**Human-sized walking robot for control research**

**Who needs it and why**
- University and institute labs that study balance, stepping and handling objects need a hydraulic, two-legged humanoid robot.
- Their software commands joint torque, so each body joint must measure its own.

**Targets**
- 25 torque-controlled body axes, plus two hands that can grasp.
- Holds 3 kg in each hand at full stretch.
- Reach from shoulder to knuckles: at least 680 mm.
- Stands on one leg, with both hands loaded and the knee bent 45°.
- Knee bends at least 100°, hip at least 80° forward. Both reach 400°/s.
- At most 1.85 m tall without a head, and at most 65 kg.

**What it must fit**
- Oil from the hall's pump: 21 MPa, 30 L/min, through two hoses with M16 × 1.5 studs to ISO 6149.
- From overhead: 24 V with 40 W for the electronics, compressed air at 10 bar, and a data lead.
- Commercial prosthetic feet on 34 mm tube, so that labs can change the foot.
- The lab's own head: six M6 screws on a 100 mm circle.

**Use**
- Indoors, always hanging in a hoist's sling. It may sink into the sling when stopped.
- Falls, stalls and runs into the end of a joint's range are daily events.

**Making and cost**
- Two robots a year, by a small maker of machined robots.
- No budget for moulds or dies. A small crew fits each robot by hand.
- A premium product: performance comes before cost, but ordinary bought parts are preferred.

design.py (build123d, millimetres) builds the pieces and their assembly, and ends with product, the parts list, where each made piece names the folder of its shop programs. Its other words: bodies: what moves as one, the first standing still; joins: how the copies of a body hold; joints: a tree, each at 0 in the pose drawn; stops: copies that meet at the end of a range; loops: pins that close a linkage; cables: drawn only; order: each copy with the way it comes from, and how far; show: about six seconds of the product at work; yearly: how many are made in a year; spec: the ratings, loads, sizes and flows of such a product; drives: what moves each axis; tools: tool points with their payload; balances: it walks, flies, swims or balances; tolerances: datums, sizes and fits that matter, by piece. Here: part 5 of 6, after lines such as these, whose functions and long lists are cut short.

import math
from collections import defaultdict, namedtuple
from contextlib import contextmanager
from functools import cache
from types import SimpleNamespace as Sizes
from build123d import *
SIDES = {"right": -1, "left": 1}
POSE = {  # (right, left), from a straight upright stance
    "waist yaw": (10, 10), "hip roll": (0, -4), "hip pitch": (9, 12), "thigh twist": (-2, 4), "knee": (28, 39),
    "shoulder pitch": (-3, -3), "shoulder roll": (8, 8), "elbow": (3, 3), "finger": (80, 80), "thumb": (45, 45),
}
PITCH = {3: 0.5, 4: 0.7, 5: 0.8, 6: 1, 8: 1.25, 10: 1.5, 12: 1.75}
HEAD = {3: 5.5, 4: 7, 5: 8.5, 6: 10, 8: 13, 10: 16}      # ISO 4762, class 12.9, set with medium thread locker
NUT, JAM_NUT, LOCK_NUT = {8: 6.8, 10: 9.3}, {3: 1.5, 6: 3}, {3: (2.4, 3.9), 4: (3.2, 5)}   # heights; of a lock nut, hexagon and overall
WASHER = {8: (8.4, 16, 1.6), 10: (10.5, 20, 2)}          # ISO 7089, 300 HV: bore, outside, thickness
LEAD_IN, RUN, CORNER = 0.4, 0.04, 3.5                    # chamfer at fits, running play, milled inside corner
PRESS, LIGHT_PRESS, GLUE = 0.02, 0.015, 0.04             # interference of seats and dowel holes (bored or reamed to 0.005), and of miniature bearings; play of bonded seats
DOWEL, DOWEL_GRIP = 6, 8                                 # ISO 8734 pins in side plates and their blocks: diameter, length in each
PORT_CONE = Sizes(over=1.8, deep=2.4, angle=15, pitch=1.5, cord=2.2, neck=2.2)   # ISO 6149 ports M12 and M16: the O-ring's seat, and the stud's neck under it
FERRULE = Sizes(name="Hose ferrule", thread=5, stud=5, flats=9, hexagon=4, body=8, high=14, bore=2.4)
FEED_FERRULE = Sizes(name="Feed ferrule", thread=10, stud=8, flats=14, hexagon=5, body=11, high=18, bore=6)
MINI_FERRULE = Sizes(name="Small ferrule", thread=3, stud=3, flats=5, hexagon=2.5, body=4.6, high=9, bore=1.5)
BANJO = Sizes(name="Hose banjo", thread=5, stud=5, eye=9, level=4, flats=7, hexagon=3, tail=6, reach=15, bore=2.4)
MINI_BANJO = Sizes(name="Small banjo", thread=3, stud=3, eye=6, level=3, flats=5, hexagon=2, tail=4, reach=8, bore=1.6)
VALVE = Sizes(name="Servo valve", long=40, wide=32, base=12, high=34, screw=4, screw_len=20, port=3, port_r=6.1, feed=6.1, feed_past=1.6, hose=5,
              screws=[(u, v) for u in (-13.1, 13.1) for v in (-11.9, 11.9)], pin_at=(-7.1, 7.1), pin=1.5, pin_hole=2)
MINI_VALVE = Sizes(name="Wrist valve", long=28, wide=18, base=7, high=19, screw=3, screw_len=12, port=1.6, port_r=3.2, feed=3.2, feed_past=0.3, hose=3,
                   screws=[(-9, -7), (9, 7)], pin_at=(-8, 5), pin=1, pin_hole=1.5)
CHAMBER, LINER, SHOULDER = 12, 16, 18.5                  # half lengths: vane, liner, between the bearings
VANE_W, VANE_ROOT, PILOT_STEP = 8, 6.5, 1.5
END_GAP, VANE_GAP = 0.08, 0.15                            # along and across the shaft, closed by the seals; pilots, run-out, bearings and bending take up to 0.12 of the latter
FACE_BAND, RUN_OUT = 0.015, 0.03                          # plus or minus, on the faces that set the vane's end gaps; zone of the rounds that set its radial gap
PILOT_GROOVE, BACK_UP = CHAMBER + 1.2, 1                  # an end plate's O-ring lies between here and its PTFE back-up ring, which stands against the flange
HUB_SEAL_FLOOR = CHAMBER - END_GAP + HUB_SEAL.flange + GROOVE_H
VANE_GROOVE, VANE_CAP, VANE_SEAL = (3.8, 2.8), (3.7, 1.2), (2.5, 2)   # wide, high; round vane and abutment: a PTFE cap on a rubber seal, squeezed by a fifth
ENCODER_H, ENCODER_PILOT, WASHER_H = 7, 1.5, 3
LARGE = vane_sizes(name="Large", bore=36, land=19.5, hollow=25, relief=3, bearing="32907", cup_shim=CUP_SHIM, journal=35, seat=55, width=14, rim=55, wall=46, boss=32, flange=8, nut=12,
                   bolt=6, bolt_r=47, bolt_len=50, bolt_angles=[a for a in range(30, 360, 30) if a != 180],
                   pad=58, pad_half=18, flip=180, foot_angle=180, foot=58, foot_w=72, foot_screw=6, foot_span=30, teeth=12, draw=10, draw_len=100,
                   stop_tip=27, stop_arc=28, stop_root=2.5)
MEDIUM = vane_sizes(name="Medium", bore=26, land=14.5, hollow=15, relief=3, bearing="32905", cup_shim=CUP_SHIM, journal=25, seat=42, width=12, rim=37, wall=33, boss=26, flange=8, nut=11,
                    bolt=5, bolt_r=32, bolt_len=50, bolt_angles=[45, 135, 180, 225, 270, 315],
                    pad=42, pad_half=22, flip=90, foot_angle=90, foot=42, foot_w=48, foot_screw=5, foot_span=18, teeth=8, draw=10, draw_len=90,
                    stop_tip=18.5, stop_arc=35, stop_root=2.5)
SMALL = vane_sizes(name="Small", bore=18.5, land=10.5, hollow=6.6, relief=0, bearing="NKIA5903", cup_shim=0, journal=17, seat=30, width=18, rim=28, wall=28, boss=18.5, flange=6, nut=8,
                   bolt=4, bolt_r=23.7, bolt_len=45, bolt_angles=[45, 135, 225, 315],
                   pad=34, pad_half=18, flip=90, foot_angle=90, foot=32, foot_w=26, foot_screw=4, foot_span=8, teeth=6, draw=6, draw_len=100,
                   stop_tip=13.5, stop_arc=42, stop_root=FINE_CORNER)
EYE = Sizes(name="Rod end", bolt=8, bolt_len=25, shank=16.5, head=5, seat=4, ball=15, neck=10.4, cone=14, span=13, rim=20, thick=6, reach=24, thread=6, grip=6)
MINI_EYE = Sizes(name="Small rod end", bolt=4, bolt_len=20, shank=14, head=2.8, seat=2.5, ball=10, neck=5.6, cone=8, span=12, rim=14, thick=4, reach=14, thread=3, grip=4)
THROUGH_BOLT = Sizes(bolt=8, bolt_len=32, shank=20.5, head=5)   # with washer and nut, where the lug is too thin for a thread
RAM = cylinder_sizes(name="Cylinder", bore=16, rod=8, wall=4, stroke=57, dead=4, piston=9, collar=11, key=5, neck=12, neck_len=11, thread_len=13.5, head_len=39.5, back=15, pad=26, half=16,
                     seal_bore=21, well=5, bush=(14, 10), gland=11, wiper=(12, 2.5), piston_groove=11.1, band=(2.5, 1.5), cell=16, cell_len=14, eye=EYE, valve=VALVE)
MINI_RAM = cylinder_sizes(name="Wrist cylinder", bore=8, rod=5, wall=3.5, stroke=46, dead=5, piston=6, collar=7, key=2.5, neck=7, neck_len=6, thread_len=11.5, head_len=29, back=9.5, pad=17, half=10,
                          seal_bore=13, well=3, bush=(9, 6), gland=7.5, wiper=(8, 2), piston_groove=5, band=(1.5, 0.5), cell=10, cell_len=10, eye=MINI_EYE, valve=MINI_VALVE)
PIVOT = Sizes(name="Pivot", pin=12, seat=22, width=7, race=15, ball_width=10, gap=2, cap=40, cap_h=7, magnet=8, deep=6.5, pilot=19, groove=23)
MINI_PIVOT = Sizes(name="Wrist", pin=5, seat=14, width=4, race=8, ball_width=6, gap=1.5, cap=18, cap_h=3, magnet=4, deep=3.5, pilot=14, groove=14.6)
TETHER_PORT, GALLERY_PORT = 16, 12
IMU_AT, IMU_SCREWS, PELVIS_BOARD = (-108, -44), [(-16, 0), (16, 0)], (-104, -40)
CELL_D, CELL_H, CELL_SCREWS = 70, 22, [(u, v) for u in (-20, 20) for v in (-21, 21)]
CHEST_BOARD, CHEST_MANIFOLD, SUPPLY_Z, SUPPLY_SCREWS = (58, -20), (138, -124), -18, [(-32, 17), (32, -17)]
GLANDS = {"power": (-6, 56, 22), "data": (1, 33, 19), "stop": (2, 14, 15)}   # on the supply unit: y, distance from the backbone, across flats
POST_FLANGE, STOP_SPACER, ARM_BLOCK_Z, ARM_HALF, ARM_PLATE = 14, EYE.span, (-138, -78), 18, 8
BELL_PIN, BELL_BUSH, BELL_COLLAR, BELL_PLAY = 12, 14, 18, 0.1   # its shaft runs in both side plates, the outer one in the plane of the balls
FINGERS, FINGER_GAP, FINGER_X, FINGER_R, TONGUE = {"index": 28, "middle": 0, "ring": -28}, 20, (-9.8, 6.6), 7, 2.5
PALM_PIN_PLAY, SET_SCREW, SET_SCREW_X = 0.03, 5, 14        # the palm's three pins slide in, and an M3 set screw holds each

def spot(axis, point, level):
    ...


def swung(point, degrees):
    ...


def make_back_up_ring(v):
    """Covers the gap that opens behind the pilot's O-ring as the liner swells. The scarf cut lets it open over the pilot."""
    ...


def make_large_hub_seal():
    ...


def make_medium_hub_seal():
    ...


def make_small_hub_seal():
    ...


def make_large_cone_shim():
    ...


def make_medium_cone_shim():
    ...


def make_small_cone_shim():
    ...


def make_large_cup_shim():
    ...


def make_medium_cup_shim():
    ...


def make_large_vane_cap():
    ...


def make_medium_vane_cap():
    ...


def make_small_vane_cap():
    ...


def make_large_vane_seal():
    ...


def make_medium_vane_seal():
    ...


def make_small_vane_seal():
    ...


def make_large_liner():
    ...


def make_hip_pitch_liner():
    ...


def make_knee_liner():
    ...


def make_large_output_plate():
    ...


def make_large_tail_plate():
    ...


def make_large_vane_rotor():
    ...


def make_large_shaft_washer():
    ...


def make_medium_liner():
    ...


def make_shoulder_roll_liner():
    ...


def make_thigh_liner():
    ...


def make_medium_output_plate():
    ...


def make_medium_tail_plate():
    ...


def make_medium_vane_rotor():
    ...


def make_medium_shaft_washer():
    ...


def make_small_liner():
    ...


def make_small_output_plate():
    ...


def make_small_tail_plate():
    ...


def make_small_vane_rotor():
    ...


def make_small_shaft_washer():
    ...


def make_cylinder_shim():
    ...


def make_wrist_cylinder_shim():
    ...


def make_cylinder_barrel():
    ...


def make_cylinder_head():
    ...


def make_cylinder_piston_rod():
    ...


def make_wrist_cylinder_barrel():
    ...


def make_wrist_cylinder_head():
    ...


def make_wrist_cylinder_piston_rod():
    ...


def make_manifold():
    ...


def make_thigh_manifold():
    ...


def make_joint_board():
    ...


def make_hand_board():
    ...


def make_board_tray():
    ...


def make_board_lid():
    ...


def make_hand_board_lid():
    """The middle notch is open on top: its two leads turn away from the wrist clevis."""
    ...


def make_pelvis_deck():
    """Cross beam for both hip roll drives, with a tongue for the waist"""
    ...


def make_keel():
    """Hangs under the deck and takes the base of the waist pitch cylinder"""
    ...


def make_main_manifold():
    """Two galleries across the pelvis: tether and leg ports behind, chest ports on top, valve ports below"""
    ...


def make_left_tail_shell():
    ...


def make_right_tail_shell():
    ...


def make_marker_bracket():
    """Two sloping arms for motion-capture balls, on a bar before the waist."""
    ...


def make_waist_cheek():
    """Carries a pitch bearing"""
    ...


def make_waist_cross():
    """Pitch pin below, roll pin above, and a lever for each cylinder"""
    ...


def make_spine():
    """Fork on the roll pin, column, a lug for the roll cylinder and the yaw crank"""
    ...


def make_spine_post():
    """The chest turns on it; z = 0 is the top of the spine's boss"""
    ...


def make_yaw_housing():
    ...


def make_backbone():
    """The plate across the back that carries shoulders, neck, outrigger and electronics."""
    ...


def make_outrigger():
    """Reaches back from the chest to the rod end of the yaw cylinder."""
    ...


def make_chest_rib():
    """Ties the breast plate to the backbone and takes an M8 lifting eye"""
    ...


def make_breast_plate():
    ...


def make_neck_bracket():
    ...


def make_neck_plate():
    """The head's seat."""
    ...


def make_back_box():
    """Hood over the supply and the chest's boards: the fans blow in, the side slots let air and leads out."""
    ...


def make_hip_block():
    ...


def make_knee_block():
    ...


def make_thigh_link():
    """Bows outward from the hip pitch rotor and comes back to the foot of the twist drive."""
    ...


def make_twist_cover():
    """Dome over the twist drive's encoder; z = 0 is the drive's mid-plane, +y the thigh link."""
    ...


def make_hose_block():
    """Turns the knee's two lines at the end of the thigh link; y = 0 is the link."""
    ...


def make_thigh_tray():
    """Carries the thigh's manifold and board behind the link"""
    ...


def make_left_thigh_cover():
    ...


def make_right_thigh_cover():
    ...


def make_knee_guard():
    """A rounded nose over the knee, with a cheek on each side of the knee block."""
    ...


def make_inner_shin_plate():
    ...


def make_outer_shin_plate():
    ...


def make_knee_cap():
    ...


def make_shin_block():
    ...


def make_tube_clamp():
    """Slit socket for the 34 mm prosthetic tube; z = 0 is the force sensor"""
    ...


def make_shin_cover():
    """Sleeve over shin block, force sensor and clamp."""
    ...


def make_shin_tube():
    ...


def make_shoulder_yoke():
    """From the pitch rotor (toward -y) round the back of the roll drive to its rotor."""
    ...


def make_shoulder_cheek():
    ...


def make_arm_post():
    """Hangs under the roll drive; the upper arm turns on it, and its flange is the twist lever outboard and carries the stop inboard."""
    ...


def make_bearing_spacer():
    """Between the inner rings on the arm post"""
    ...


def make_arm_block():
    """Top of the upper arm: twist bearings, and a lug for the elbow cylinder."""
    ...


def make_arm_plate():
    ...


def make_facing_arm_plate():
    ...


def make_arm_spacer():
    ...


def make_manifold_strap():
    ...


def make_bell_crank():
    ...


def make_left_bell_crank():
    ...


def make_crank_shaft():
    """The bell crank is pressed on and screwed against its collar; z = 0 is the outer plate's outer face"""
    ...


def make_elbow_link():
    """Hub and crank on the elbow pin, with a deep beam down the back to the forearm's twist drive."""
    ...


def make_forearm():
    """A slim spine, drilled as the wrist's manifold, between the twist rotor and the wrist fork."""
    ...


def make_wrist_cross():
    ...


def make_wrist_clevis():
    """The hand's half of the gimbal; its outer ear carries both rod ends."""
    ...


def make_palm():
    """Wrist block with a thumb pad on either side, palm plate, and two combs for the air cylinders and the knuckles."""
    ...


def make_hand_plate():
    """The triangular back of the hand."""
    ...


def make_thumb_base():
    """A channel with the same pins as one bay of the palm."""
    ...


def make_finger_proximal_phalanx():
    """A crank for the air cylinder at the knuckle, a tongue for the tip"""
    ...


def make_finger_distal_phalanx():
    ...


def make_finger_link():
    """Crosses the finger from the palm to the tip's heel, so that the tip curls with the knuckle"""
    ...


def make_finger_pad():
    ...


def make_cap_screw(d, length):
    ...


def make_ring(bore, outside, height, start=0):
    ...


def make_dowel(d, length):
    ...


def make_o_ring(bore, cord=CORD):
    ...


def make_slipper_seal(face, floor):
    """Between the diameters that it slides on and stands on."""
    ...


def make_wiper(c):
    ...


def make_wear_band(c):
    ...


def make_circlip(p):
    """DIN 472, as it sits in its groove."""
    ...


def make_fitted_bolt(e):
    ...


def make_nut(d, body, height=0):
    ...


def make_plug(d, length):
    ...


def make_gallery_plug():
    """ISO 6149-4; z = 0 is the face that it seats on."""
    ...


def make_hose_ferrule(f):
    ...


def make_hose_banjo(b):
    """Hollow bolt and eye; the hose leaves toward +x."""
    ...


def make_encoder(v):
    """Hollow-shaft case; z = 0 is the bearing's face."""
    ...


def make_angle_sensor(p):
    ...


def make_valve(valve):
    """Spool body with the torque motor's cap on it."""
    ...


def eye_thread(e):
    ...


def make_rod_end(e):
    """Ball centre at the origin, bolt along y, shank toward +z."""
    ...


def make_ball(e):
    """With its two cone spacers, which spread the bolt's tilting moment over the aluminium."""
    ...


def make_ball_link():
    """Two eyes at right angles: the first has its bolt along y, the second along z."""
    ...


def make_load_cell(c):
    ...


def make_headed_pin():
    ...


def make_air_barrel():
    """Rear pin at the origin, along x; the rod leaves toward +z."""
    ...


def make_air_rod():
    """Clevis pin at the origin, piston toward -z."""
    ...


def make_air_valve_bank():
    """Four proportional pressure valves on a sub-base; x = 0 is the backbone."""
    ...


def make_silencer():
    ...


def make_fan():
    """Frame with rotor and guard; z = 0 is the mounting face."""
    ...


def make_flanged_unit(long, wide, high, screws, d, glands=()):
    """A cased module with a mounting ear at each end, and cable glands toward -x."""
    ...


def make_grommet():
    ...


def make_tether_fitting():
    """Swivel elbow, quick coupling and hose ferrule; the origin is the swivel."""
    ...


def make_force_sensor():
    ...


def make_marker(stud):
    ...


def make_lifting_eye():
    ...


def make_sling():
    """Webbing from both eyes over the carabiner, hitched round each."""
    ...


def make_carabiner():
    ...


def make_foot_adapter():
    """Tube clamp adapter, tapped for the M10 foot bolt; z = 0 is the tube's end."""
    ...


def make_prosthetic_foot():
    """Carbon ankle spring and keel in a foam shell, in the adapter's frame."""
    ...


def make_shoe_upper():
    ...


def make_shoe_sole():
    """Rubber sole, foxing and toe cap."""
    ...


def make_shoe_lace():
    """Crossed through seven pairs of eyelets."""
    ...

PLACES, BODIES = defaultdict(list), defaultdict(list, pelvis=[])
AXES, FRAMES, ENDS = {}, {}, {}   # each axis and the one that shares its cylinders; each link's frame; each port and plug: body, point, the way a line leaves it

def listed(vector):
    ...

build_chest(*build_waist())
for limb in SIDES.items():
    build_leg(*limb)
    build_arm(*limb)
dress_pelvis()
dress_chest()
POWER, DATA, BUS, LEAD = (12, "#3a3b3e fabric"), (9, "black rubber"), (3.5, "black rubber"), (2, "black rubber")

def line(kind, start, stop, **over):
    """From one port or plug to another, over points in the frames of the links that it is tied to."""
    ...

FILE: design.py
line(BUS, "left thigh board out", "left shin force", left_thigh=[(-52, 68, -85)], left_shin=[(-25, 9, -96)])
line(BUS, "left supply air", "left air plug", chest=[(-79, 59, -9), (-90, 104, 37), (-91, 106, 103)])
line(BUS, "left supply fan", "left fan", chest=[(-105, 36, -107)])

# Valve, angle and force leads of each axis
line(LEAD, "pelvis board 3 angle", "waist pitch angle", pelvis=[(-27, -42, 38), (-49, 13, 89)])
line(LEAD, "pelvis board 3 valve", "waist pitch valve", pelvis=[(-58, -62, 31)])
line(LEAD, "pelvis board 3 force", "waist pitch force", waist_pitch_rod=[(66, 11, 111), (28, 16, 149)])
line(LEAD, "left chest board 3 angle", "waist roll angle", chest=[(-60, 88, -52), (-28, 44, -102)], spine=[(-20, 24, 98), (-24, 13, 91)])
line(LEAD, "left chest board 3 valve", "waist roll valve", chest=[(-55, 79, -52), (-12, 40, -94)], waist_roll_barrel=[(-6, -24, 94)])
line(LEAD, "left chest board 3 force", "waist roll force", chest=[(-55, 60, -63), (-12, 36, -89)], waist_roll_barrel=[(-55, -100, 59)])
line(LEAD, "right chest board 3 angle", "waist yaw angle",
     chest=[(-63, -100, -45), (-52, -119, -130), (-165, -35, -305), (-182, -15, -208), (-116, -32, -116), (-111, -41, -108)])
line(LEAD, "right chest board 3 valve", "waist yaw valve", chest=[(-63, -119, -73), (-80, -102, -163), (-70, -96, -258), (-138, -17, -233), (-193, -49, -297)])
line(LEAD, "right chest board 3 force", "waist yaw force", chest=[(-66, -92, -63)], waist_yaw_rod=[(48, -103, 66), (12, -122, 174)])
line(LEAD, "right chest board 1 angle", "right shoulder pitch angle", chest=[(-44, -116, -20)])
line(LEAD, "right chest board 1 valve", "right shoulder pitch valve", chest=[(-42, -121, -30), (-10, -95, -30)])
line(LEAD, "right chest board 2 angle", "right shoulder roll angle", chest=[(-76, -94, 15), (-96, -176, -26)], right_shoulder=[(10, -65, 19)])
line(LEAD, "right chest board 2 valve", "right shoulder roll valve", chest=[(-56, -89, -15), (-60, -156, -56)], right_shoulder=[(-31, -71, 29)])
line(LEAD, "right arm board 1 angle", "right arm twist angle", right_upper_arm=[(-46, 18, -185)])
line(LEAD, "right arm board 1 valve", "right arm twist valve", right_upper_arm=[(-56, 22, -196)])
line(LEAD, "right arm board 1 force", "right arm twist force", right_upper_arm=[(-27, 36, -197)])
line(LEAD, "right arm board 2 angle", "right elbow angle", right_upper_arm=[(-34, -4, -221), (30, -16, -265)])
line(LEAD, "right arm board 2 valve", "right elbow valve", right_upper_arm=[(-14, -13, -196)], right_elbow_barrel=[(3, 16, 89)])
line(LEAD, "right arm board 2 force", "right elbow force", right_upper_arm=[(-30, -8, -212), (47, 27, -154)])
line(LEAD, "right arm board 3 angle", "right forearm twist angle", right_upper_arm=[(-25, -27, -260)])
line(LEAD, "right arm board 3 valve", "right forearm twist valve", right_upper_arm=[(-29, -41, -291), (4, -38, -297)])
line(LEAD, "right hand board 1 angle", "right wrist pitch angle", right_hand=[(16, 7, -17), (12, -23, -6)])
line(LEAD, "right hand board 1 valve", "right wrist pitch valve", right_wrist_pitch_barrel=[(-18, -36, 33)])
line(LEAD, "right hand board 1 force", "right wrist pitch force", right_wrist_pitch_rod=[(15, 4, 133)])
line(LEAD, "right hand board 3 angle", "right wrist yaw angle", right_hand=[(-13, 29, -23)])
line(LEAD, "right hand board 3 valve", "right wrist yaw valve", right_wrist_yaw_barrel=[(21, 17, 58)])
line(LEAD, "right hand board 3 force", "right wrist yaw force", right_hand=[(-29, 19, -22)])
line(LEAD, "pelvis board 1 angle", "right hip roll angle", pelvis=[(-62, -28, -12), (-122, -49, -55)])
line(LEAD, "pelvis board 1 valve", "right hip roll valve", pelvis=[(-76, -57, 26)])
line(LEAD, "right thigh board 3 angle", "right hip pitch angle", right_hip=[(43, 35, -24)])
line(LEAD, "right thigh board 3 valve", "right hip pitch valve", right_thigh=[(-13, 35, -44), (3, 56, -12)])
line(LEAD, "right thigh board 1 angle", "right thigh twist angle", right_thigh=[(-26, 31, -215), (-7, 38, -315)])
line(LEAD, "right thigh board 1 valve", "right thigh twist valve", right_thigh=[(-43, -69, -164)])
line(LEAD, "right thigh board 2 angle", "right knee angle", right_thigh=[(-78, -69, -165)], right_knee_housing=[(-50, -24, 15), (-49, -32, 4), (-44, -33, -24)])
line(LEAD, "right thigh board 2 valve", "right knee valve", right_thigh=[(-64, -74, -163), (-42, -4, -313)], right_knee_housing=[(-56, -6, 6), (-57, 7, 0)])
line(LEAD, "left chest board 1 angle", "left shoulder pitch angle", chest=[(-53, 99, -37), (-16, 119, -40)])
line(LEAD, "left chest board 1 valve", "left shoulder pitch valve", chest=[(-50, 113, -34), (45, 94, -63)])
line(LEAD, "left chest board 2 angle", "left shoulder roll angle", chest=[(-53, 139, 18), (-48, 163, 18), (-51, 175, 26)], left_shoulder=[(8, 62, 22)])
line(LEAD, "left chest board 2 valve", "left shoulder roll valve", chest=[(-72, 160, 90)])
line(LEAD, "left arm board 1 angle", "left arm twist angle", left_upper_arm=[(-47, -6, -206)])
line(LEAD, "left arm board 1 valve", "left arm twist valve", left_arm_twist_barrel=[(5, 35, 85)])
line(LEAD, "left arm board 1 force", "left arm twist force", left_upper_arm=[(-30, -36, -223)])
line(LEAD, "left arm board 2 angle", "left elbow angle", left_upper_arm=[(-20, 26, -230), (19, 30, -248)])
line(LEAD, "left arm board 2 valve", "left elbow valve", left_upper_arm=[(-36, -19, -228)], left_elbow_barrel=[(37, -13, 81)])
line(LEAD, "left arm board 2 force", "left elbow force", left_upper_arm=[(-13, 14, -189), (53, -31, -144)])
line(LEAD, "left arm board 3 angle", "left forearm twist angle", left_upper_arm=[(-72, 27, -243)])
line(LEAD, "left arm board 3 valve", "left forearm twist valve", left_upper_arm=[(-37, 15, -282), (-41, 27, -281)])
line(LEAD, "left hand board 1 angle", "left wrist pitch angle", left_hand=[(39, -8, -24), (72, -19, 0)])
line(LEAD, "left hand board 1 valve", "left wrist pitch valve", left_wrist_pitch_barrel=[(-11, -31, 40)])
line(LEAD, "left hand board 1 force", "left wrist pitch force", left_hand=[(29, 9, -18)])
line(LEAD, "left hand board 3 angle", "left wrist yaw angle", left_hand=[(-12, 29, -24)])
line(LEAD, "left hand board 3 valve", "left wrist yaw valve", left_wrist_yaw_barrel=[(21, 17, 58)])
line(LEAD, "left hand board 3 force", "left wrist yaw force", left_hand=[(-31, 25, -21)])
line(LEAD, "pelvis board 2 angle", "left hip roll angle", pelvis=[(-161, -13, 0), (-150, 20, -21)])
line(LEAD, "pelvis board 2 valve", "left hip roll valve", pelvis=[(-65, -54, 23), (-118, 24, -30)])
line(LEAD, "left thigh board 1 angle", "left hip pitch angle", left_hip=[(52, -30, -20)])
line(LEAD, "left thigh board 1 valve", "left hip pitch valve", left_thigh=[(-90, 86, -143)])
line(LEAD, "left thigh board 3 angle", "left thigh twist angle", left_thigh=[(-49, 71, -162), (-34, -19, -282), (-21, -36, -318)])
line(LEAD, "left thigh board 3 valve", "left thigh twist valve", left_thigh=[(-45, 68, -170)])
line(LEAD, "left thigh board 2 angle", "left knee angle", left_thigh=[(-67, 86, -146), (-59, 75, -153)],
     left_knee_housing=[(-39, 24, 59), (-35, 33, 18), (-18, 35, -42)])
line(LEAD, "left thigh board 2 valve", "left knee valve", left_thigh=[(-71, 78, -162), (-67, 68, -169)], left_knee_housing=[(-42, 23, 56), (-47, 34, 21)])

# The air cylinders' position sensors, each on a plug of its own
line(LEAD, "right index finger plug", "right index finger position", right_hand=[(-5, 52, -31)])
line(LEAD, "right middle finger plug", "right middle finger position", right_hand=[(21, 55, -40), (37, 32, -66)])
line(LEAD, "right ring finger plug", "right ring finger position", right_hand=[(42, 15, -24), (56, 23, -38)])
line(LEAD, "right thumb plug", "right thumb position", right_thumb_barrel=[(-2, -15, 19)])
line(LEAD, "left index finger plug", "left index finger position", left_hand=[(5, 52, -31)])
line(LEAD, "left middle finger plug", "left middle finger position", left_hand=[(5, 60, -44), (17, 36, -74)])
line(LEAD, "left ring finger plug", "left ring finger position", left_hand=[(-21, 28, -26), (-11, 37, -34)])
line(LEAD, "left thumb plug", "left thumb position", left_hand=[(32, -4, -24)])


def copies(name, piece):
    return [at * piece for at in PLACES[name]]


if __name__ == "__main__":
    assembly = Compound(children=[
        *copies("Spine", make_spine()),  # Spine
        *copies("Waist cross", make_waist_cross()),  # Waist cross
        *copies("Waist cheek", make_waist_cheek()),  # Waist cheek
        *copies("Pelvis deck", make_pelvis_deck()),  # Pelvis deck
        *copies("Cylinder head", make_cylinder_head()),  # Cylinder head
        *copies("Cylinder piston rod", make_cylinder_piston_rod()),  # Cylinder piston rod
        *copies("Cylinder barrel", make_cylinder_barrel()),  # Cylinder barrel
        *copies("Keel", make_keel()),  # Keel
        *copies("Board tray", make_board_tray()),  # Board tray
        *copies("Joint board", make_joint_board()),  # Joint board
        *copies("Board lid", make_board_lid()),  # Board lid
        *copies("Main manifold", make_main_manifold()),  # Main manifold
        *copies("Yaw housing", make_yaw_housing()),  # Yaw housing
        *copies("Spine post", make_spine_post()),  # Spine post
        *copies("Medium shaft washer", make_medium_shaft_washer()),  # Medium shaft washer
        *copies("Backbone", make_backbone()),  # Backbone
        *copies("Outrigger", make_outrigger()),  # Outrigger
        *copies("Neck bracket", make_neck_bracket()),  # Neck bracket
        *copies("Neck plate", make_neck_plate()),  # Neck plate
        *copies("Chest rib", make_chest_rib()),  # Chest rib
        *copies("Large tail plate", make_large_tail_plate()),  # Large tail plate
        *copies("Large vane rotor", make_large_vane_rotor()),  # Large vane rotor
        *copies("Large vane seal", make_large_vane_seal()),  # Large vane seal
        *copies("Large vane cap", make_large_vane_cap()),  # Large vane cap
        *copies("Large output plate", make_large_output_plate()),  # Large output plate
        *copies("Large liner", make_large_liner()),  # Large liner
        *copies("Hip pitch liner", make_hip_pitch_liner()),  # Hip pitch liner
        *copies("Medium tail plate", make_medium_tail_plate()),  # Medium tail plate
        *copies("Medium vane rotor", make_medium_vane_rotor()),  # Medium vane rotor
        *copies("Medium vane seal", make_medium_vane_seal()),  # Medium vane seal
        *copies("Medium vane cap", make_medium_vane_cap()),  # Medium vane cap
        *copies("Medium output plate", make_medium_output_plate()),  # Medium output plate
        *copies("Thigh liner", make_thigh_liner()),  # Thigh liner
        *copies("Knee tail plate", make_large_tail_plate()),  # Knee tail plate
        *copies("Knee output plate", make_large_output_plate()),  # Knee output plate
        *copies("Knee liner", make_knee_liner()),  # Knee liner
        *copies("Shin block", make_shin_block()),  # Shin block
        *copies("Tube clamp", make_tube_clamp()),  # Tube clamp
        *copies("Shin tube", make_shin_tube()),  # Shin tube
        *copies("Hip block", make_hip_block()),  # Hip block
        *copies("Knee block", make_knee_block()),  # Knee block
        *copies("Thigh link", make_thigh_link()),  # Thigh link
        *copies("Thigh tray", make_thigh_tray()),  # Thigh tray
        *copies("Twist cover", make_twist_cover()),  # Twist cover
        *copies("Hose block", make_hose_block()),  # Hose block
        *copies("Knee guard", make_knee_guard()),  # Knee guard
        *copies("Large shaft washer", make_large_shaft_washer()),  # Large shaft washer
        *copies("Inner shin plate", make_inner_shin_plate()),  # Inner shin plate
        *copies("Outer shin plate", make_outer_shin_plate()),  # Outer shin plate
        *copies("Knee cap", make_knee_cap()),  # Knee cap
        *copies("Shin cover", make_shin_cover()),  # Shin cover
        *copies("Thigh manifold", make_thigh_manifold()),  # Thigh manifold
        *copies("Right thigh cover", make_right_thigh_cover()),  # Right thigh cover
        *copies("Medium liner", make_medium_liner()),  # Medium liner
        *copies("Shoulder roll liner", make_shoulder_roll_liner()),  # Shoulder roll liner
        *copies("Small tail plate", make_small_tail_plate()),  # Small tail plate
        *copies("Small vane rotor", make_small_vane_rotor()),  # Small vane rotor
        *copies("Small vane seal", make_small_vane_seal()),  # Small vane seal
        *copies("Small vane cap", make_small_vane_cap()),  # Small vane cap
        *copies("Small output plate", make_small_output_plate()),  # Small output plate
        *copies("Small liner", make_small_liner()),  # Small liner
        *copies("Finger proximal phalanx", make_finger_proximal_phalanx()),  # Finger proximal phalanx
        *copies("Finger distal phalanx", make_finger_distal_phalanx()),  # Finger distal phalanx
        *copies("Finger pad", make_finger_pad()),  # Finger pad
        *copies("Finger link", make_finger_link()),  # Finger link
        *copies("Thumb base", make_thumb_base()),  # Thumb base
        *copies("Palm", make_palm()),  # Palm
        *copies("Hand plate", make_hand_plate()),  # Hand plate
        *copies("Wrist clevis", make_wrist_clevis()),  # Wrist clevis
        *copies("Hand board lid", make_hand_board_lid()),  # Hand board lid
        *copies("Forearm", make_forearm()),  # Forearm
        *copies("Wrist cross", make_wrist_cross()),  # Wrist cross
        *copies("Wrist cylinder head", make_wrist_cylinder_head()),  # Wrist cylinder head
        *copies("Wrist cylinder piston rod", make_wrist_cylinder_piston_rod()),  # Wrist cylinder piston rod
        *copies("Wrist cylinder barrel", make_wrist_cylinder_barrel()),  # Wrist cylinder barrel
        *copies("Arm post", make_arm_post()),  # Arm post
        *copies("Arm block", make_arm_block()),  # Arm block
        *copies("Bearing spacer", make_bearing_spacer()),  # Bearing spacer
        *copies("Small shaft washer", make_small_shaft_washer()),  # Small shaft washer
        *copies("Elbow link", make_elbow_link()),  # Elbow link
        *copies("Arm plate", make_arm_plate()),  # Arm plate
        *copies("Facing arm plate", make_facing_arm_plate()),  # Facing arm plate
        *copies("Arm spacer", make_arm_spacer()),  # Arm spacer
        *copies("Manifold strap", make_manifold_strap()),  # Manifold strap
        *copies("Bell crank", make_bell_crank()),  # Bell crank
        *copies("Left bell crank", make_left_bell_crank()),  # Left bell crank
        *copies("Crank shaft", make_crank_shaft()),  # Crank shaft
        *copies("Manifold", make_manifold()),  # Manifold
        *copies("Shoulder yoke", make_shoulder_yoke()),  # Shoulder yoke
        *copies("Shoulder cheek", make_shoulder_cheek()),  # Shoulder cheek
        *copies("Left thigh cover", make_left_thigh_cover()),  # Left thigh cover
        *copies("Right tail shell", make_right_tail_shell()),  # Right tail shell
        *copies("Left tail shell", make_left_tail_shell()),  # Left tail shell
        *copies("Marker bracket", make_marker_bracket()),  # Marker bracket
        *copies("Breast plate", make_breast_plate()),  # Breast plate
        *copies("Back box", make_back_box()),  # Back box
        *copies("Hand board", make_hand_board()),  # Hand board
        *copies("Large hub seal", make_large_hub_seal()),  # Large hub seal
        *copies("Medium hub seal", make_medium_hub_seal()),  # Medium hub seal
        *copies("Small hub seal", make_small_hub_seal()),  # Small hub seal
        *copies("Large cone shim", make_large_cone_shim()),  # Large cone shim
        *copies("Medium cone shim", make_medium_cone_shim()),  # Medium cone shim
        *copies("Small cone shim", make_small_cone_shim()),  # Small cone shim
        *copies("Large cup shim", make_large_cup_shim()),  # Large cup shim
        *copies("Medium cup shim", make_medium_cup_shim()),  # Medium cup shim
        *copies("Cylinder shim", make_cylinder_shim()),  # Cylinder shim
        *copies("Wrist cylinder shim", make_wrist_cylinder_shim()),  # Wrist cylinder shim
        *copies("Pivot bearing outer ring", make_ring(PIVOT.race + 0.06, PIVOT.seat, PIVOT.width, (PIVOT.ball_width - PIVOT.width) / 2 - PIVOT.gap)),  # Pivot bearing outer ring
        *copies("Pivot bearing inner ring", make_ring(PIVOT.pin, PIVOT.race, PIVOT.ball_width, -PIVOT.gap)),  # Pivot bearing inner ring
        *copies("Dowel 12x60", make_dowel(12, 60)),  # Dowel 12x60
        *copies("Pivot encoder", make_angle_sensor(PIVOT)),  # Pivot encoder
        *copies("Pivot circlip", make_circlip(PIVOT)),  # Pivot circlip
        *copies("Cylinder rod seal", make_slipper_seal(RAM.rod - RUN, RAM.gland)),  # Cylinder rod seal
        *copies("Cylinder guide bush", make_ring(RAM.rod, *RAM.bush)),  # Cylinder guide bush

        *copies("Cylinder wiper", make_wiper(RAM)),  # Cylinder wiper
        *copies("Cylinder piston seal", make_slipper_seal(RAM.bore, RAM.piston_groove)),  # Cylinder piston seal
        *copies("Cylinder wear band", make_wear_band(RAM)),  # Cylinder wear band
        *copies("Cylinder load cell", make_load_cell(RAM)),  # Cylinder load cell
        *copies("Rod end", make_rod_end(EYE)),  # Rod end
        *copies("Rod end ball", make_ball(EYE)),  # Rod end ball
        *copies("Fitted bolt M8", make_fitted_bolt(EYE)),  # Fitted bolt M8
        *copies("Servo valve", make_valve(VALVE)),  # Servo valve
        *copies("Inertial unit", make_flanged_unit(24, 24, 14, IMU_SCREWS, 3)),  # Inertial unit
        *copies("Gallery plug", make_gallery_plug()),  # Gallery plug
        *copies("Bearing 32905 outer ring", make_ring(MEDIUM.race + 0.06, MEDIUM.seat, MEDIUM.width)),  # Bearing 32905 outer ring
        *copies("Bearing 32905 inner ring", make_ring(MEDIUM.journal, MEDIUM.race, MEDIUM.width)),  # Bearing 32905 inner ring
        *copies("Medium encoder", make_encoder(MEDIUM)),  # Medium encoder
        *copies("Medium encoder ring", make_ring(MEDIUM.journal, MEDIUM.race, ENCODER_H)),  # Medium encoder ring
        *copies("Bearing 32907 outer ring", make_ring(LARGE.race + 0.06, LARGE.seat, LARGE.width)),  # Bearing 32907 outer ring
        *copies("Bearing 32907 inner ring", make_ring(LARGE.journal, LARGE.race, LARGE.width)),  # Bearing 32907 inner ring
        *copies("Large encoder", make_encoder(LARGE)),  # Large encoder
        *copies("Large encoder ring", make_ring(LARGE.journal, LARGE.race, ENCODER_H)),  # Large encoder ring
        *copies("Shin force sensor", make_force_sensor()),  # Shin force sensor
        *copies("Hose ferrule", make_hose_ferrule(FERRULE)),  # Hose ferrule
        *copies("Feed ferrule", make_hose_ferrule(FEED_FERRULE)),  # Feed ferrule
        *copies("Small ferrule", make_hose_ferrule(MINI_FERRULE)),  # Small ferrule
        *copies("Hose banjo", make_hose_banjo(BANJO)),  # Hose banjo
        *copies("Small banjo", make_hose_banjo(MINI_BANJO)),  # Small banjo
        *copies("Port plug", make_plug(5, 5)),  # Port plug
        *copies("Knee block plug", make_plug(3, 3)),  # Knee block plug
        *copies("Grease port screw", make_cap_screw(4, 6)),  # Grease port screw
        *copies("Shoe sole", make_shoe_sole()),  # Shoe sole
        *copies("Prosthetic foot", make_prosthetic_foot()),  # Prosthetic foot
        *copies("Shoe upper", make_shoe_upper()),  # Shoe upper
        *copies("Shoe lace", make_shoe_lace()),  # Shoe lace
        *copies("Foot adapter", make_foot_adapter()),  # Foot adapter
        *copies("Marker", make_marker(3)),  # Marker
        *copies("Bearing NKIA5903 outer ring", make_ring(SMALL.race + 0.06, SMALL.seat, SMALL.width)),  # Bearing NKIA5903 outer ring
        *copies("Bearing NKIA5903 inner ring", make_ring(SMALL.journal, SMALL.race, SMALL.width)),  # Bearing NKIA5903 inner ring
        *copies("Small encoder", make_encoder(SMALL)),  # Small encoder
        *copies("Small encoder ring", make_ring(SMALL.journal, SMALL.race, ENCODER_H)),  # Small encoder ring
        *copies("Heel pin", make_headed_pin()),  # Heel pin
        *copies("Air cylinder", make_air_barrel()),  # Air cylinder
        *copies("Air cylinder rod", make_air_rod()),  # Air cylinder rod
        *copies("Dowel 5x32", make_dowel(5, 32)),  # Dowel 5x32
        *copies("Wrist bearing outer ring", make_ring(MINI_PIVOT.race + 0.06, MINI_PIVOT.seat, MINI_PIVOT.width, (MINI_PIVOT.ball_width - MINI_PIVOT.width) / 2 - MINI_PIVOT.gap)),  # Wrist bearing outer ring
        *copies("Wrist bearing inner ring", make_ring(MINI_PIVOT.pin, MINI_PIVOT.race, MINI_PIVOT.ball_width, -MINI_PIVOT.gap)),  # Wrist bearing inner ring
        *copies("Wrist encoder", make_angle_sensor(MINI_PIVOT)),  # Wrist encoder
        *copies("Wrist circlip", make_circlip(MINI_PIVOT)),  # Wrist circlip
        *copies("Dowel 5x14", make_dowel(5, 14)),  # Dowel 5x14
        *copies("Dowel 5x22", make_dowel(5, 22)),  # Dowel 5x22
        *copies("Wrist cylinder rod seal", make_slipper_seal(MINI_RAM.rod - RUN, MINI_RAM.gland)),  # Wrist cylinder rod seal
        *copies("Wrist cylinder guide bush", make_ring(MINI_RAM.rod, *MINI_RAM.bush)),  # Wrist cylinder guide bush
        *copies("Wrist cylinder wiper", make_wiper(MINI_RAM)),  # Wrist cylinder wiper
        *copies("Wrist cylinder piston seal", make_slipper_seal(MINI_RAM.bore, MINI_RAM.piston_groove)),  # Wrist cylinder piston seal
        *copies("Wrist cylinder wear band", make_wear_band(MINI_RAM)),  # Wrist cylinder wear band
        *copies("Wrist cylinder load cell", make_load_cell(MINI_RAM)),  # Wrist cylinder load cell
        *copies("Small rod end", make_rod_end(MINI_EYE)),  # Small rod end
        *copies("Small rod end ball", make_ball(MINI_EYE)),  # Small rod end ball
        *copies("Fitted bolt M4", make_fitted_bolt(MINI_EYE)),  # Fitted bolt M4
        *copies("Wrist valve", make_valve(MINI_VALVE)),  # Wrist valve
        *copies("Stop spacer", make_ring(EYE.bolt + 0.4, HEAD[EYE.bolt], STOP_SPACER)),  # Stop spacer
        *copies("Ball link", make_ball_link()),  # Ball link
        *copies("Ball link ball", make_ball(EYE)),  # Ball link ball
        *copies("Dowel 12x50", make_dowel(12, 50)),  # Dowel 12x50
        *copies("Dowel 6x16", make_dowel(DOWEL, 2 * DOWEL_GRIP)),  # Dowel 6x16
        *copies("Crank bush", make_ring(BELL_PIN, BELL_BUSH, ARM_PLATE)),  # Crank bush
        *copies("Tether fitting", make_tether_fitting()),  # Tether fitting
        *copies("Pelvis marker", make_marker(6)),  # Pelvis marker
        *copies("Supply unit", make_flanged_unit(52, 44, 70, SUPPLY_SCREWS, 4, GLANDS.values())),  # Supply unit
        *copies("Air valve bank", make_air_valve_bank()),  # Air valve bank
        *copies("Silencer", make_silencer()),  # Silencer
        *copies("Grommet", make_grommet()),  # Grommet
        *copies("Fan", make_fan()),  # Fan
        *copies("Lifting eye", make_lifting_eye()),  # Lifting eye
        *copies("Carabiner", make_carabiner()),  # Carabiner
        *copies("Sling", make_sling()),  # Sling
        *copies("Dowel 3x10", make_dowel(3, 10)),  # Dowel 3x10
        *copies("Dowel 3x16", make_dowel(3, 16)),  # Dowel 3x16
        *copies("Dowel 5x90", make_dowel(5, 90)),  # Dowel 5x90
        *copies("Lock nut M3", make_nut(3, *LOCK_NUT[3])),  # Lock nut M3
        *copies("Lock nut M4", make_nut(4, *LOCK_NUT[4])),  # Lock nut M4
        *copies("Jam nut M3", make_nut(3, JAM_NUT[3])),  # Jam nut M3
        *copies("Jam nut M6", make_nut(6, JAM_NUT[6])),  # Jam nut M6
        *copies("Nut M8", make_nut(8, NUT[8])),  # Nut M8
        *copies("Nut M10", make_nut(10, NUT[10])),  # Nut M10
        *copies("Washer M8", make_ring(*WASHER[8])),  # Washer M8
        *copies("Washer M10", make_ring(*WASHER[10])),  # Washer M10
        *copies("Through bolt M8", make_fitted_bolt(THROUGH_BOLT)),  # Through bolt M8
        *copies("Set screw M3x5", make_plug(3, SET_SCREW)),  # Set screw M3x5
        *copies("O-ring 9.3", make_o_ring(9.3, PORT_CONE.cord)),  # O-ring 9.3
        *copies("O-ring 10.5", make_o_ring(10.5)),  # O-ring 10.5
        *copies("O-ring 13.3", make_o_ring(13.3, PORT_CONE.cord)),  # O-ring 13.3
        *copies("O-ring 18.5", make_o_ring(18.5)),  # O-ring 18.5
        *copies("O-ring 22", make_o_ring(22)),  # O-ring 22
        *copies("O-ring 30", make_o_ring(30)),  # O-ring 30
        *copies("O-ring 37", make_o_ring(37)),  # O-ring 37
        *copies("O-ring 40", make_o_ring(40)),  # O-ring 40
        *copies("O-ring 52", make_o_ring(52)),  # O-ring 52
        *copies("O-ring 72", make_o_ring(72)),  # O-ring 72
        *copies("Large back-up ring", make_back_up_ring(LARGE)),  # Large back-up ring
        *copies("Medium back-up ring", make_back_up_ring(MEDIUM)),  # Medium back-up ring
        *copies("Small back-up ring", make_back_up_ring(SMALL)),  # Small back-up ring
        *copies("Pivot magnet", make_ring(0, PIVOT.magnet, 2.5)),  # Pivot magnet
        *copies("Screw M3x8", make_cap_screw(3, 8)),  # Screw M3x8
        *copies("Screw M3x12", make_cap_screw(3, 12)),  # Screw M3x12
        *copies("Screw M3x20", make_cap_screw(3, 20)),  # Screw M3x20
        *copies("Screw M4x10", make_cap_screw(4, 10)),  # Screw M4x10
        *copies("Screw M4x12", make_cap_screw(4, 12)),  # Screw M4x12
        *copies("Screw M4x16", make_cap_screw(4, 16)),  # Screw M4x16
        *copies("Screw M4x20", make_cap_screw(4, 20)),  # Screw M4x20
        *copies("Screw M4x25", make_cap_screw(4, 25)),  # Screw M4x25
        *copies("Screw M4x30", make_cap_screw(4, 30)),  # Screw M4x30
        *copies("Screw M4x40", make_cap_screw(4, 40)),  # Screw M4x40
        *copies("Screw M4x45", make_cap_screw(4, 45)),  # Screw M4x45
        *copies("Screw M5x12", make_cap_screw(5, 12)),  # Screw M5x12
        *copies("Screw M5x16", make_cap_screw(5, 16)),  # Screw M5x16
        *copies("Screw M5x20", make_cap_screw(5, 20)),  # Screw M5x20
        *copies("Screw M5x50", make_cap_screw(5, 50)),  # Screw M5x50
        *copies("Screw M6x12", make_cap_screw(6, 12)),  # Screw M6x12
        *copies("Screw M6x16", make_cap_screw(6, 16)),  # Screw M6x16
        *copies("Screw M6x20", make_cap_screw(6, 20)),  # Screw M6x20
        *copies("Screw M6x25", make_cap_screw(6, 25)),  # Screw M6x25
        *copies("Screw M6x35", make_cap_screw(6, 35)),  # Screw M6x35
        *copies("Screw M6x50", make_cap_screw(6, 50)),  # Screw M6x50
        *copies("Screw M6x100", make_cap_screw(6, 100)),  # Screw M6x100
        *copies("Screw M10x90", make_cap_screw(10, 90)),  # Screw M10x90
        *copies("Screw M10x100", make_cap_screw(10, 100)),  # Screw M10x100
        *copies("Screw M10x110", make_cap_screw(10, 110)),  # Screw M10x110
        *copies("Wrist magnet", make_ring(0, MINI_PIVOT.magnet, 2.5)),  # Wrist magnet
    ])


def made(folder, material, finish, **more):
    return {"folder": folder, "material": material, "finish": finish, **more}


def bought(name, material, finish, grams, *threads, **more):
    return {"bought": name, "material": material, "finish": finish, "grams": grams, **({"threads": list(threads)} if threads else {}), **more}


def thread(male, d, start, stop, at=(0, 0), along="Z", pitch=None):
    return {"male": male, "d": d, "pitch": pitch or PITCH[d], "from": listed(spot(along, at, start)), "to": listed(spot(along, at, stop))}


def show(*steps):
    held, moves = dict.fromkeys(AXES, 0), []
    for seconds, angles in steps:
        for kind, value in angles.items():
            if kind.startswith("waist"):
                held[kind] = value - POSE.get(kind, (0, 0))[0]
                continue
            for side, angle, drawn in zip(SIDES, value, POSE.get(kind, (0, 0))):
                for name in [f"{side} {finger} finger" for finger in FINGERS] if kind == "finger" else [f"{side} {kind}"]:
                    held[name] = angle - drawn
        moves.append({"move": dict(held), "seconds": seconds})
    return moves


def close_faces(x, levels, y=0):
    return [{"at": [x, y, z], "place": FACE_BAND} for z in levels]


def true_round(r, z, size, angle=180):
    return {"at": [*listed(swung((r, 0), angle)), z], "size": size, "position": RUN_OUT, "ra": 0.8}


def vane_tolerances(v, liners, plates):
    """An end plate bears on the liner with its pilot and its flange at once, for a gap under the pilot would let oil pass the vane."""
    step, rim, half, pilot = -v.bore - PILOT_STEP / 2, -v.bore - 2 * PILOT_STEP, CHAMBER - END_GAP, v.bore + PILOT_STEP
    beside, bearing = (VANE_W + VANE_GROOVE[0]) / 4, SHOULDER + v.width / 2
    x, y = swung((rim, 0), 15)
    rotor = close_faces(1 - v.bore, (-half, half), beside) + [true_round(v.k5 / 2, z, "js5") for z in (-bearing, bearing)]
    rotor += [true_round(v.hub, 0, "h8", 0), true_round(v.bore - VANE_GAP, 0, "h7", 180 - math.degrees(beside / v.bore))]
    liner = close_faces(step, (-CHAMBER, CHAMBER)) + close_faces(x, (-LINER, LINER), y)
    liner += [true_round(v.bore, 0, "H8"), *(true_round(pilot, z, "H7") for z in (1 - LINER, LINER - 1))]
    plate = close_faces(step, [CHAMBER]) + close_faces(x, [LINER], y) + close_faces(1 - v.hub, [HUB_SEAL_FLOOR])
    plate += [true_round(pilot - RUN / 2, PILOT_GROOVE - 0.5, "js6"), true_round((v.seat - PRESS) / 2, bearing, "JS6")]
    held = {f"{v.name} vane rotor": rotor} | {f"{name} liner": liner for name in liners} | {f"{name} {end} plate": plate for name in plates for end in ("tail", "output")}
    return {name: {"features": features} for name, features in held.items()}


ALU, SHEET, STEEL, PRINT = "aluminium 7075-T6", "aluminium 6061-T6", "alloy steel 42CrMo4", "PETG"   # the steel is bought quenched and tempered
SHIM_STEEL = "stainless spring steel 301"
BLACK, BRONZE, COVER, WHITE = "#19191b anodised aluminium", "#7d6a4c anodised aluminium", "#1e1e20 plastic", "#f1efe9 plastic"

product = {
    "name": "Hydraulic bipedal humanoid research robot",
    "yearly": 2,
    "pieces": {
        "Spine": made("spine", ALU, BLACK),
        "Waist cross": made("waist_cross", ALU, BRONZE),
        "Waist cheek": made("waist_cheek", ALU, BLACK),
        "Pelvis deck": made("pelvis_deck", ALU, BLACK),
        "Cylinder head": made("cylinder_head", ALU, BLACK, threads=[thread(False, RAM.bore + 2 * RAM.wall, RAM.head[0], RAM.thread_end + 0.5, pitch=1)]),
        "Cylinder piston rod": made("cylinder_piston_rod", "stainless steel 420", "stainless steel", threads=[thread(True, RAM.eye.thread, RAM.stud[1], RAM.stud[0])]),
        "Cylinder barrel": made("cylinder_barrel", ALU, BLACK, threads=[thread(True, RAM.bore + 2 * RAM.wall, RAM.thread_end, RAM.head[0], pitch=1)]),
        "Keel": made("keel", ALU, BLACK),
        "Board tray": made("board_tray", PRINT, COVER),
        "Joint board": made("joint_board", "FR4", "green plastic"),
        "Board lid": made("board_lid", PRINT, COVER),
        "Main manifold": made("main_manifold", ALU, BLACK),
        "Yaw housing": made("yaw_housing", ALU, BLACK),
        "Spine post": made("spine_post", STEEL, "blackened steel"),
        "Medium shaft washer": made("medium_shaft_washer", STEEL, "blackened steel"),
        "Backbone": made("backbone", ALU, BLACK),
        "Outrigger": made("outrigger", ALU, BLACK),
        "Neck bracket": made("neck_bracket", ALU, BLACK),
        "Neck plate": made("neck_plate", ALU, BLACK),
        "Chest rib": made("chest_rib", ALU, BLACK),
        "Large tail plate": made("large_tail_plate", ALU, BLACK),
        "Large vane rotor": made("large_vane_rotor", STEEL, "blackened steel"),
        "Large vane seal": made("large_vane_seal", "rubber NBR", "black rubber"),
        "Large vane cap": made("large_vane_cap", "PTFE", WHITE, flexible=True),
        "Large output plate": made("large_output_plate", ALU, BLACK),
        "Large liner": made("large_liner", ALU, BLACK),
        "Hip pitch liner": made("hip_pitch_liner", ALU, BLACK),
        "Medium tail plate": made("medium_tail_plate", ALU, BLACK),
        "Medium vane rotor": made("medium_vane_rotor", STEEL, "blackened steel"),
        "Medium vane seal": made("medium_vane_seal", "rubber NBR", "black rubber"),
        "Medium vane cap": made("medium_vane_cap", "PTFE", WHITE, flexible=True),
        "Medium output plate": made("medium_output_plate", ALU, BLACK),
        "Thigh liner": made("thigh_liner", ALU, BLACK),
        "Knee tail plate": made("large_tail_plate", ALU, BRONZE),
        "Knee output plate": made("large_output_plate", ALU, BRONZE),
        "Knee liner": made("knee_liner", ALU, BRONZE),
        "Shin block": made("shin_block", ALU, BLACK),
        "Tube clamp": made("tube_clamp", ALU, BLACK),
        "Shin tube": made("shin_tube", ALU, "aluminium"),
        "Hip block": made("hip_block", ALU, BLACK),
        "Knee block": made("knee_block", ALU, BLACK),
        "Thigh link": made("thigh_link", ALU, BLACK),
        "Thigh tray": made("thigh_tray", SHEET, BLACK),
        "Twist cover": made("twist_cover", PRINT, COVER),
        "Hose block": made("hose_block", ALU, BRONZE),
        "Knee guard": made("knee_guard", PRINT, COVER),
        "Large shaft washer": made("large_shaft_washer", STEEL, "blackened steel"),
        "Inner shin plate": made("inner_shin_plate", ALU, BLACK),
        "Outer shin plate": made("outer_shin_plate", ALU, BLACK),
        "Knee cap": made("knee_cap", PRINT, COVER),
        "Shin cover": made("shin_cover", PRINT, COVER),
        "Thigh manifold": made("thigh_manifold", ALU, BLACK),
        "Right thigh cover": made("right_thigh_cover", PRINT, COVER),
        "Medium liner": made("medium_liner", ALU, BRONZE),
        "Shoulder roll liner": made("shoulder_roll_liner", ALU, BRONZE),
        "Small tail plate": made("small_tail_plate", ALU, BLACK),
        "Small vane rotor": made("small_vane_rotor", STEEL, "blackened steel"),
        "Small vane seal": made("small_vane_seal", "rubber NBR", "black rubber"),
        "Small vane cap": made("small_vane_cap", "PTFE", WHITE, flexible=True),
        "Small output plate": made("small_output_plate", ALU, BLACK),
        "Small liner": made("small_liner", ALU, BLACK),
        "Finger proximal phalanx": made("finger_proximal_phalanx", ALU, BLACK),
        "Finger distal phalanx": made("finger_distal_phalanx", ALU, BLACK),
        "Finger pad": made("finger_pad", "rubber NBR", "black rubber"),
        "Finger link": made("finger_link", SHEET, BLACK),
        "Thumb base": made("thumb_base", ALU, BLACK),
        "Palm": made("palm", ALU, BLACK),
        "Hand plate": made("hand_plate", SHEET, BLACK),
        "Wrist clevis": made("wrist_clevis", ALU, BRONZE),
        "Hand board lid": made("hand_board_lid", PRINT, WHITE),
        "Forearm": made("forearm", ALU, BLACK),
        "Wrist cross": made("wrist_cross", ALU, BRONZE),
        "Wrist cylinder head": made("wrist_cylinder_head", ALU, BRONZE, threads=[thread(False, MINI_RAM.bore + 2 * MINI_RAM.wall, MINI_RAM.head[0], MINI_RAM.thread_end + 0.5, pitch=1)]),
        "Wrist cylinder piston rod": made("wrist_cylinder_piston_rod", "stainless steel 420", "stainless steel", threads=[thread(True, MINI_RAM.eye.thread, MINI_RAM.stud[1], MINI_RAM.stud[0])]),
        "Wrist cylinder barrel": made("wrist_cylinder_barrel", ALU, BLACK, threads=[thread(True, MINI_RAM.bore + 2 * MINI_RAM.wall, MINI_RAM.thread_end, MINI_RAM.head[0], pitch=1)]),
        "Arm post": made("arm_post", STEEL, "blackened steel"),
        "Arm block": made("arm_block", ALU, BLACK),
        "Bearing spacer": made("bearing_spacer", STEEL, "blackened steel"),
        "Small shaft washer": made("small_shaft_washer", STEEL, "blackened steel"),
        "Elbow link": made("elbow_link", ALU, BLACK),
        "Arm plate": made("arm_plate", ALU, BLACK),
        "Facing arm plate": made("facing_arm_plate", ALU, BLACK),
        "Arm spacer": made("arm_spacer", ALU, BLACK),
        "Manifold strap": made("manifold_strap", SHEET, BLACK),
        "Bell crank": made("bell_crank", ALU, BLACK),
        "Left bell crank": made("left_bell_crank", ALU, BLACK),
        "Crank shaft": made("crank_shaft", STEEL, "blackened steel"),
        "Manifold": made("manifold", ALU, BLACK),
        "Shoulder yoke": made("shoulder_yoke", ALU, BLACK),
        "Shoulder cheek": made("shoulder_cheek", ALU, BLACK),
        "Left thigh cover": made("left_thigh_cover", PRINT, COVER),
        "Right tail shell": made("right_tail_shell", PRINT, COVER),
        "Left tail shell": made("left_tail_shell", PRINT, COVER),
        "Marker bracket": made("marker_bracket", PRINT, WHITE),
        "Breast plate": made("breast_plate", SHEET, BLACK),
        "Back box": made("back_box", PRINT, COVER),
        "Hand board": made("hand_board", "FR4", "green plastic"),
        "Large hub seal": made("large_hub_seal", "PTFE", WHITE),
        "Medium hub seal": made("medium_hub_seal", "PTFE", WHITE),
        "Small hub seal": made("small_hub_seal", "PTFE", WHITE),
        "Large cone shim": made("large_cone_shim", SHIM_STEEL, "steel"),
        "Medium cone shim": made("medium_cone_shim", SHIM_STEEL, "steel"),
        "Small cone shim": made("small_cone_shim", SHIM_STEEL, "steel"),
        "Large cup shim": made("large_cup_shim", SHIM_STEEL, "steel"),
        "Medium cup shim": made("medium_cup_shim", SHIM_STEEL, "steel"),
        "Cylinder shim": made("cylinder_shim", SHIM_STEEL, "steel"),
        "Wrist cylinder shim": made("wrist_cylinder_shim", SHIM_STEEL, "steel"),
        "Pivot bearing outer ring": bought("spherical plain bearing GE12C, 12 x 22 x 10, PTFE lined", "bearing steel 100Cr6", "steel", 12),
        "Pivot bearing inner ring": bought("spherical plain bearing GE12C, 12 x 22 x 10, PTFE lined", "bearing steel 100Cr6", "steel", 5),
        "Dowel 12x60": bought("hardened dowel pin ISO 8734 12 x 60", "bearing steel 100Cr6", "steel", 53),
        "Pivot encoder": bought("on-axis magnetic absolute encoder 40 mm, 14 bit SSI, 3.3 V", "PBT-GF30", COVER, 18),
        "Pivot circlip": bought("circlip DIN 472 22 x 1", "spring steel", "blackened steel", 1.1, flexible=True),
        "Cylinder rod seal": bought("rod seal 8 x 11 x 2.2, 35 MPa: PTFE slipper on an NBR energiser", "rubber NBR", "black rubber", 0.2),
        "Cylinder guide bush": bought("CuSn8 bush 8 x 14 x 10", "phosphor bronze", "phosphor bronze", 9),
        "Cylinder wiper": bought("press-in wiper 8 x 12 x 2.5", "rubber NBR", "black rubber", 0.2),
        "Cylinder piston seal": bought("piston seal 16 x 11.1 x 2.2, 35 MPa: PTFE slipper on an NBR energiser", "rubber NBR", "black rubber", 0.3),
        "Cylinder wear band": bought("split wear band 16 x 13 x 2.5, bronze-filled PTFE", "PTFE", "#6b5a45 plastic", 0.5, flexible=True),
        "Cylinder load cell": bought("in-line strain-gauge load cell 5 kN, M6", "stainless steel 420", "stainless steel", 18, thread(False, RAM.eye.thread, 0, RAM.cell_len)),
        "Rod end": bought("high-misalignment rod end, bore 8, M6 shank, with cone spacers", "stainless steel 420", "stainless steel", 13, thread(True, EYE.thread, *eye_thread(EYE))),
        "Rod end ball": bought("high-misalignment rod end, bore 8, M6 shank, with cone spacers", "bearing steel 100Cr6", "brass", 10),
        "Fitted bolt M8": bought("low-head fitted bolt M8 x 25, class 10.9, ground shank 8 h6 x 16.5", STEEL, "zinc steel", 14, thread(True, EYE.bolt, -EYE.bolt_len, -EYE.shank)),
        "Servo valve": bought("two-stage flapper servo valve ISO 10372 size 01, 21 MPa, 7 L/min, 10 mA, with port seals and a differential pressure bridge", "stainless steel 420", "#2b2729 paint", 190),
        "Inertial unit": bought("inertial measurement unit with CAN in and out, 24 V 0.5 W", "aluminium 6061-T6", "#b58a5a anodised aluminium", 20),
        "Gallery plug": bought("plug ISO 6149-4 M12 x 1.5, hexagon socket", "steel C45", "zinc steel", 14, thread(True, GALLERY_PORT, -3.6, -11, pitch=PORT_CONE.pitch)),
        "Bearing 32905 outer ring": bought("tapered roller bearing 32905, 25 x 42 x 12", "bearing steel 100Cr6", "steel", 45),
        "Bearing 32905 inner ring": bought("tapered roller bearing 32905, 25 x 42 x 12", "bearing steel 100Cr6", "steel", 19),
        "Medium encoder": bought("hollow-shaft absolute encoder, bore 25, 17 bit SSI, 3.3 V", "aluminium 6061-T6", BLACK, 14),
        "Medium encoder ring": bought("hollow-shaft absolute encoder, bore 25, 17 bit SSI, 3.3 V", "stainless steel 420", "steel", 12),
        "Bearing 32907 outer ring": bought("tapered roller bearing 32907, 35 x 55 x 14", "bearing steel 100Cr6", "steel", 85),
        "Bearing 32907 inner ring": bought("tapered roller bearing 32907, 35 x 55 x 14", "bearing steel 100Cr6", "steel", 38),
        "Large encoder": bought("hollow-shaft absolute encoder, bore 35, 17 bit SSI, 3.3 V", "aluminium 6061-T6", BLACK, 22),
        "Large encoder ring": bought("hollow-shaft absolute encoder, bore 35, 17 bit SSI, 3.3 V", "stainless steel 420", "steel", 20),
        "Shin force sensor": bought("six-axis force sensor 70 x 22, 5 kN, with CAN", "aluminium 7075-T6", "aluminium", 210,
            *[thread(False, 5, face, CELL_H / 2, at) for at in CELL_SCREWS for face in (0, CELL_H)]),
        "Hose ferrule": bought("swivel hose end M5 with captive face seal, 21 MPa", "stainless steel 304", "stainless steel", 5, thread(True, FERRULE.thread, 0, -FERRULE.stud)),
        "Feed ferrule": bought("swivel hose end M10 x 1 with ISO 9974 face seal, 21 MPa", "steel C45", "zinc steel", 15, thread(True, FEED_FERRULE.thread, 0, -FEED_FERRULE.stud, pitch=1)),
        "Hose banjo": bought("banjo hose end M5 with captive face seals, 21 MPa", "stainless steel 304", "stainless steel", 8, thread(True, FERRULE.thread, 0, -FERRULE.stud)),
        "Small ferrule": bought("swivel hose end M3 with captive face seal, 21 MPa", "stainless steel 304", "stainless steel", 1.2, thread(True, MINI_FERRULE.thread, 0, -MINI_FERRULE.stud)),
        "Small banjo": bought("banjo M3 for 3 mm tube or hose, with captive face seals, 21 MPa", "stainless steel 304", "stainless steel", 2, thread(True, MINI_BANJO.thread, 0, -MINI_BANJO.stud)),
        "Port plug": bought("plug M5 with thread sealant, hexagon socket", "steel C45", "blackened steel", 0.6, thread(True, 5, 0, -5)),
        "Knee block plug": bought("plug M3 with thread sealant, hexagon socket", "stainless steel 304", "stainless steel", 0.15, thread(True, 3, 0, -3)),
        "Grease port screw": {"bought": "ISO4762 M4x6", "finish": "stainless steel"},
        "Shoe sole": bought("canvas high-top sneaker, size 43", "rubber NR", "#f3efe8 rubber", 300),
        "Prosthetic foot": bought("carbon spring prosthetic foot with foam shell and M10 bolt", "PA6-GF30", "#161617 plastic", 480, thread(True, 10, -10, 0)),
        "Shoe upper": bought("canvas high-top sneaker, size 43", "fabric", "#2f8f6c fabric", 130),
        "Shoe lace": bought("canvas high-top sneaker, size 43", "fabric", "#f3efe8 fabric", 6),
        "Foot adapter": bought("prosthetic tube clamp adapter 34 mm for an M10 foot bolt", "titanium grade 2", "stainless steel", 80, thread(False, 10, -10, 0)),
        "Marker": bought("reflecting marker ball 14 mm on an M3 stud", "PA6", "#d9d7d4 plastic", 2, thread(True, 3, 0, -3)),
        "Bearing NKIA5903 outer ring": bought("needle roller and angular contact ball bearing NKIA5903, 17 x 30 x 18", "bearing steel 100Cr6", "steel", 40),
        "Bearing NKIA5903 inner ring": bought("needle roller and angular contact ball bearing NKIA5903, 17 x 30 x 18", "bearing steel 100Cr6", "steel", 16),
        "Small encoder": bought("hollow-shaft absolute encoder, bore 17, 17 bit SSI, 3.3 V", "aluminium 6061-T6", BLACK, 8),
        "Small encoder ring": bought("hollow-shaft absolute encoder, bore 17, 17 bit SSI, 3.3 V", "stainless steel 420", "steel", 7),
        "Heel pin": bought("round-head grooved pin ISO 8746 3 x 7", "stainless steel 304", "stainless steel", 0.6),
        "Air cylinder": bought("low-friction air cylinder 16 x 20, spring return, 10 bar, rod clevis, with a 3.3 V SSI position sensor", "aluminium 6061-T6", BLACK, 30),
        "Air cylinder rod": bought("low-friction air cylinder 16 x 20, spring return, 10 bar, rod clevis, with a 3.3 V SSI position sensor", "stainless steel 304", "stainless steel", 12),
        "Dowel 5x32": bought("hardened dowel pin ISO 8734 5 x 32", "bearing steel 100Cr6", "steel", 5),
        "Wrist bearing outer ring": bought("spherical plain bearing GE5C, 5 x 14 x 6, PTFE lined", "bearing steel 100Cr6", "steel", 3),
        "Wrist bearing inner ring": bought("spherical plain bearing GE5C, 5 x 14 x 6, PTFE lined", "bearing steel 100Cr6", "steel", 1.4),
        "Wrist encoder": bought("on-axis magnetic absolute encoder 15 mm, 14 bit SSI, 3.3 V", "PBT-GF30", COVER, 2),
        "Wrist circlip": bought("circlip DIN 472 14 x 1", "spring steel", "blackened steel", 0.5, flexible=True),
        "Dowel 5x14": bought("hardened dowel pin ISO 8734 5 x 14", "bearing steel 100Cr6", "steel", 2),
        "Dowel 5x22": bought("hardened dowel pin ISO 8734 5 x 22", "bearing steel 100Cr6", "steel", 3),
        "Wrist cylinder rod seal": bought("rod seal 5 x 7.5 x 2.2, 35 MPa: PTFE slipper on an NBR energiser", "rubber NBR", "black rubber", 0.1),
        "Wrist cylinder guide bush": bought("CuSn8 bush 5 x 9 x 6", "phosphor bronze", "phosphor bronze", 2),
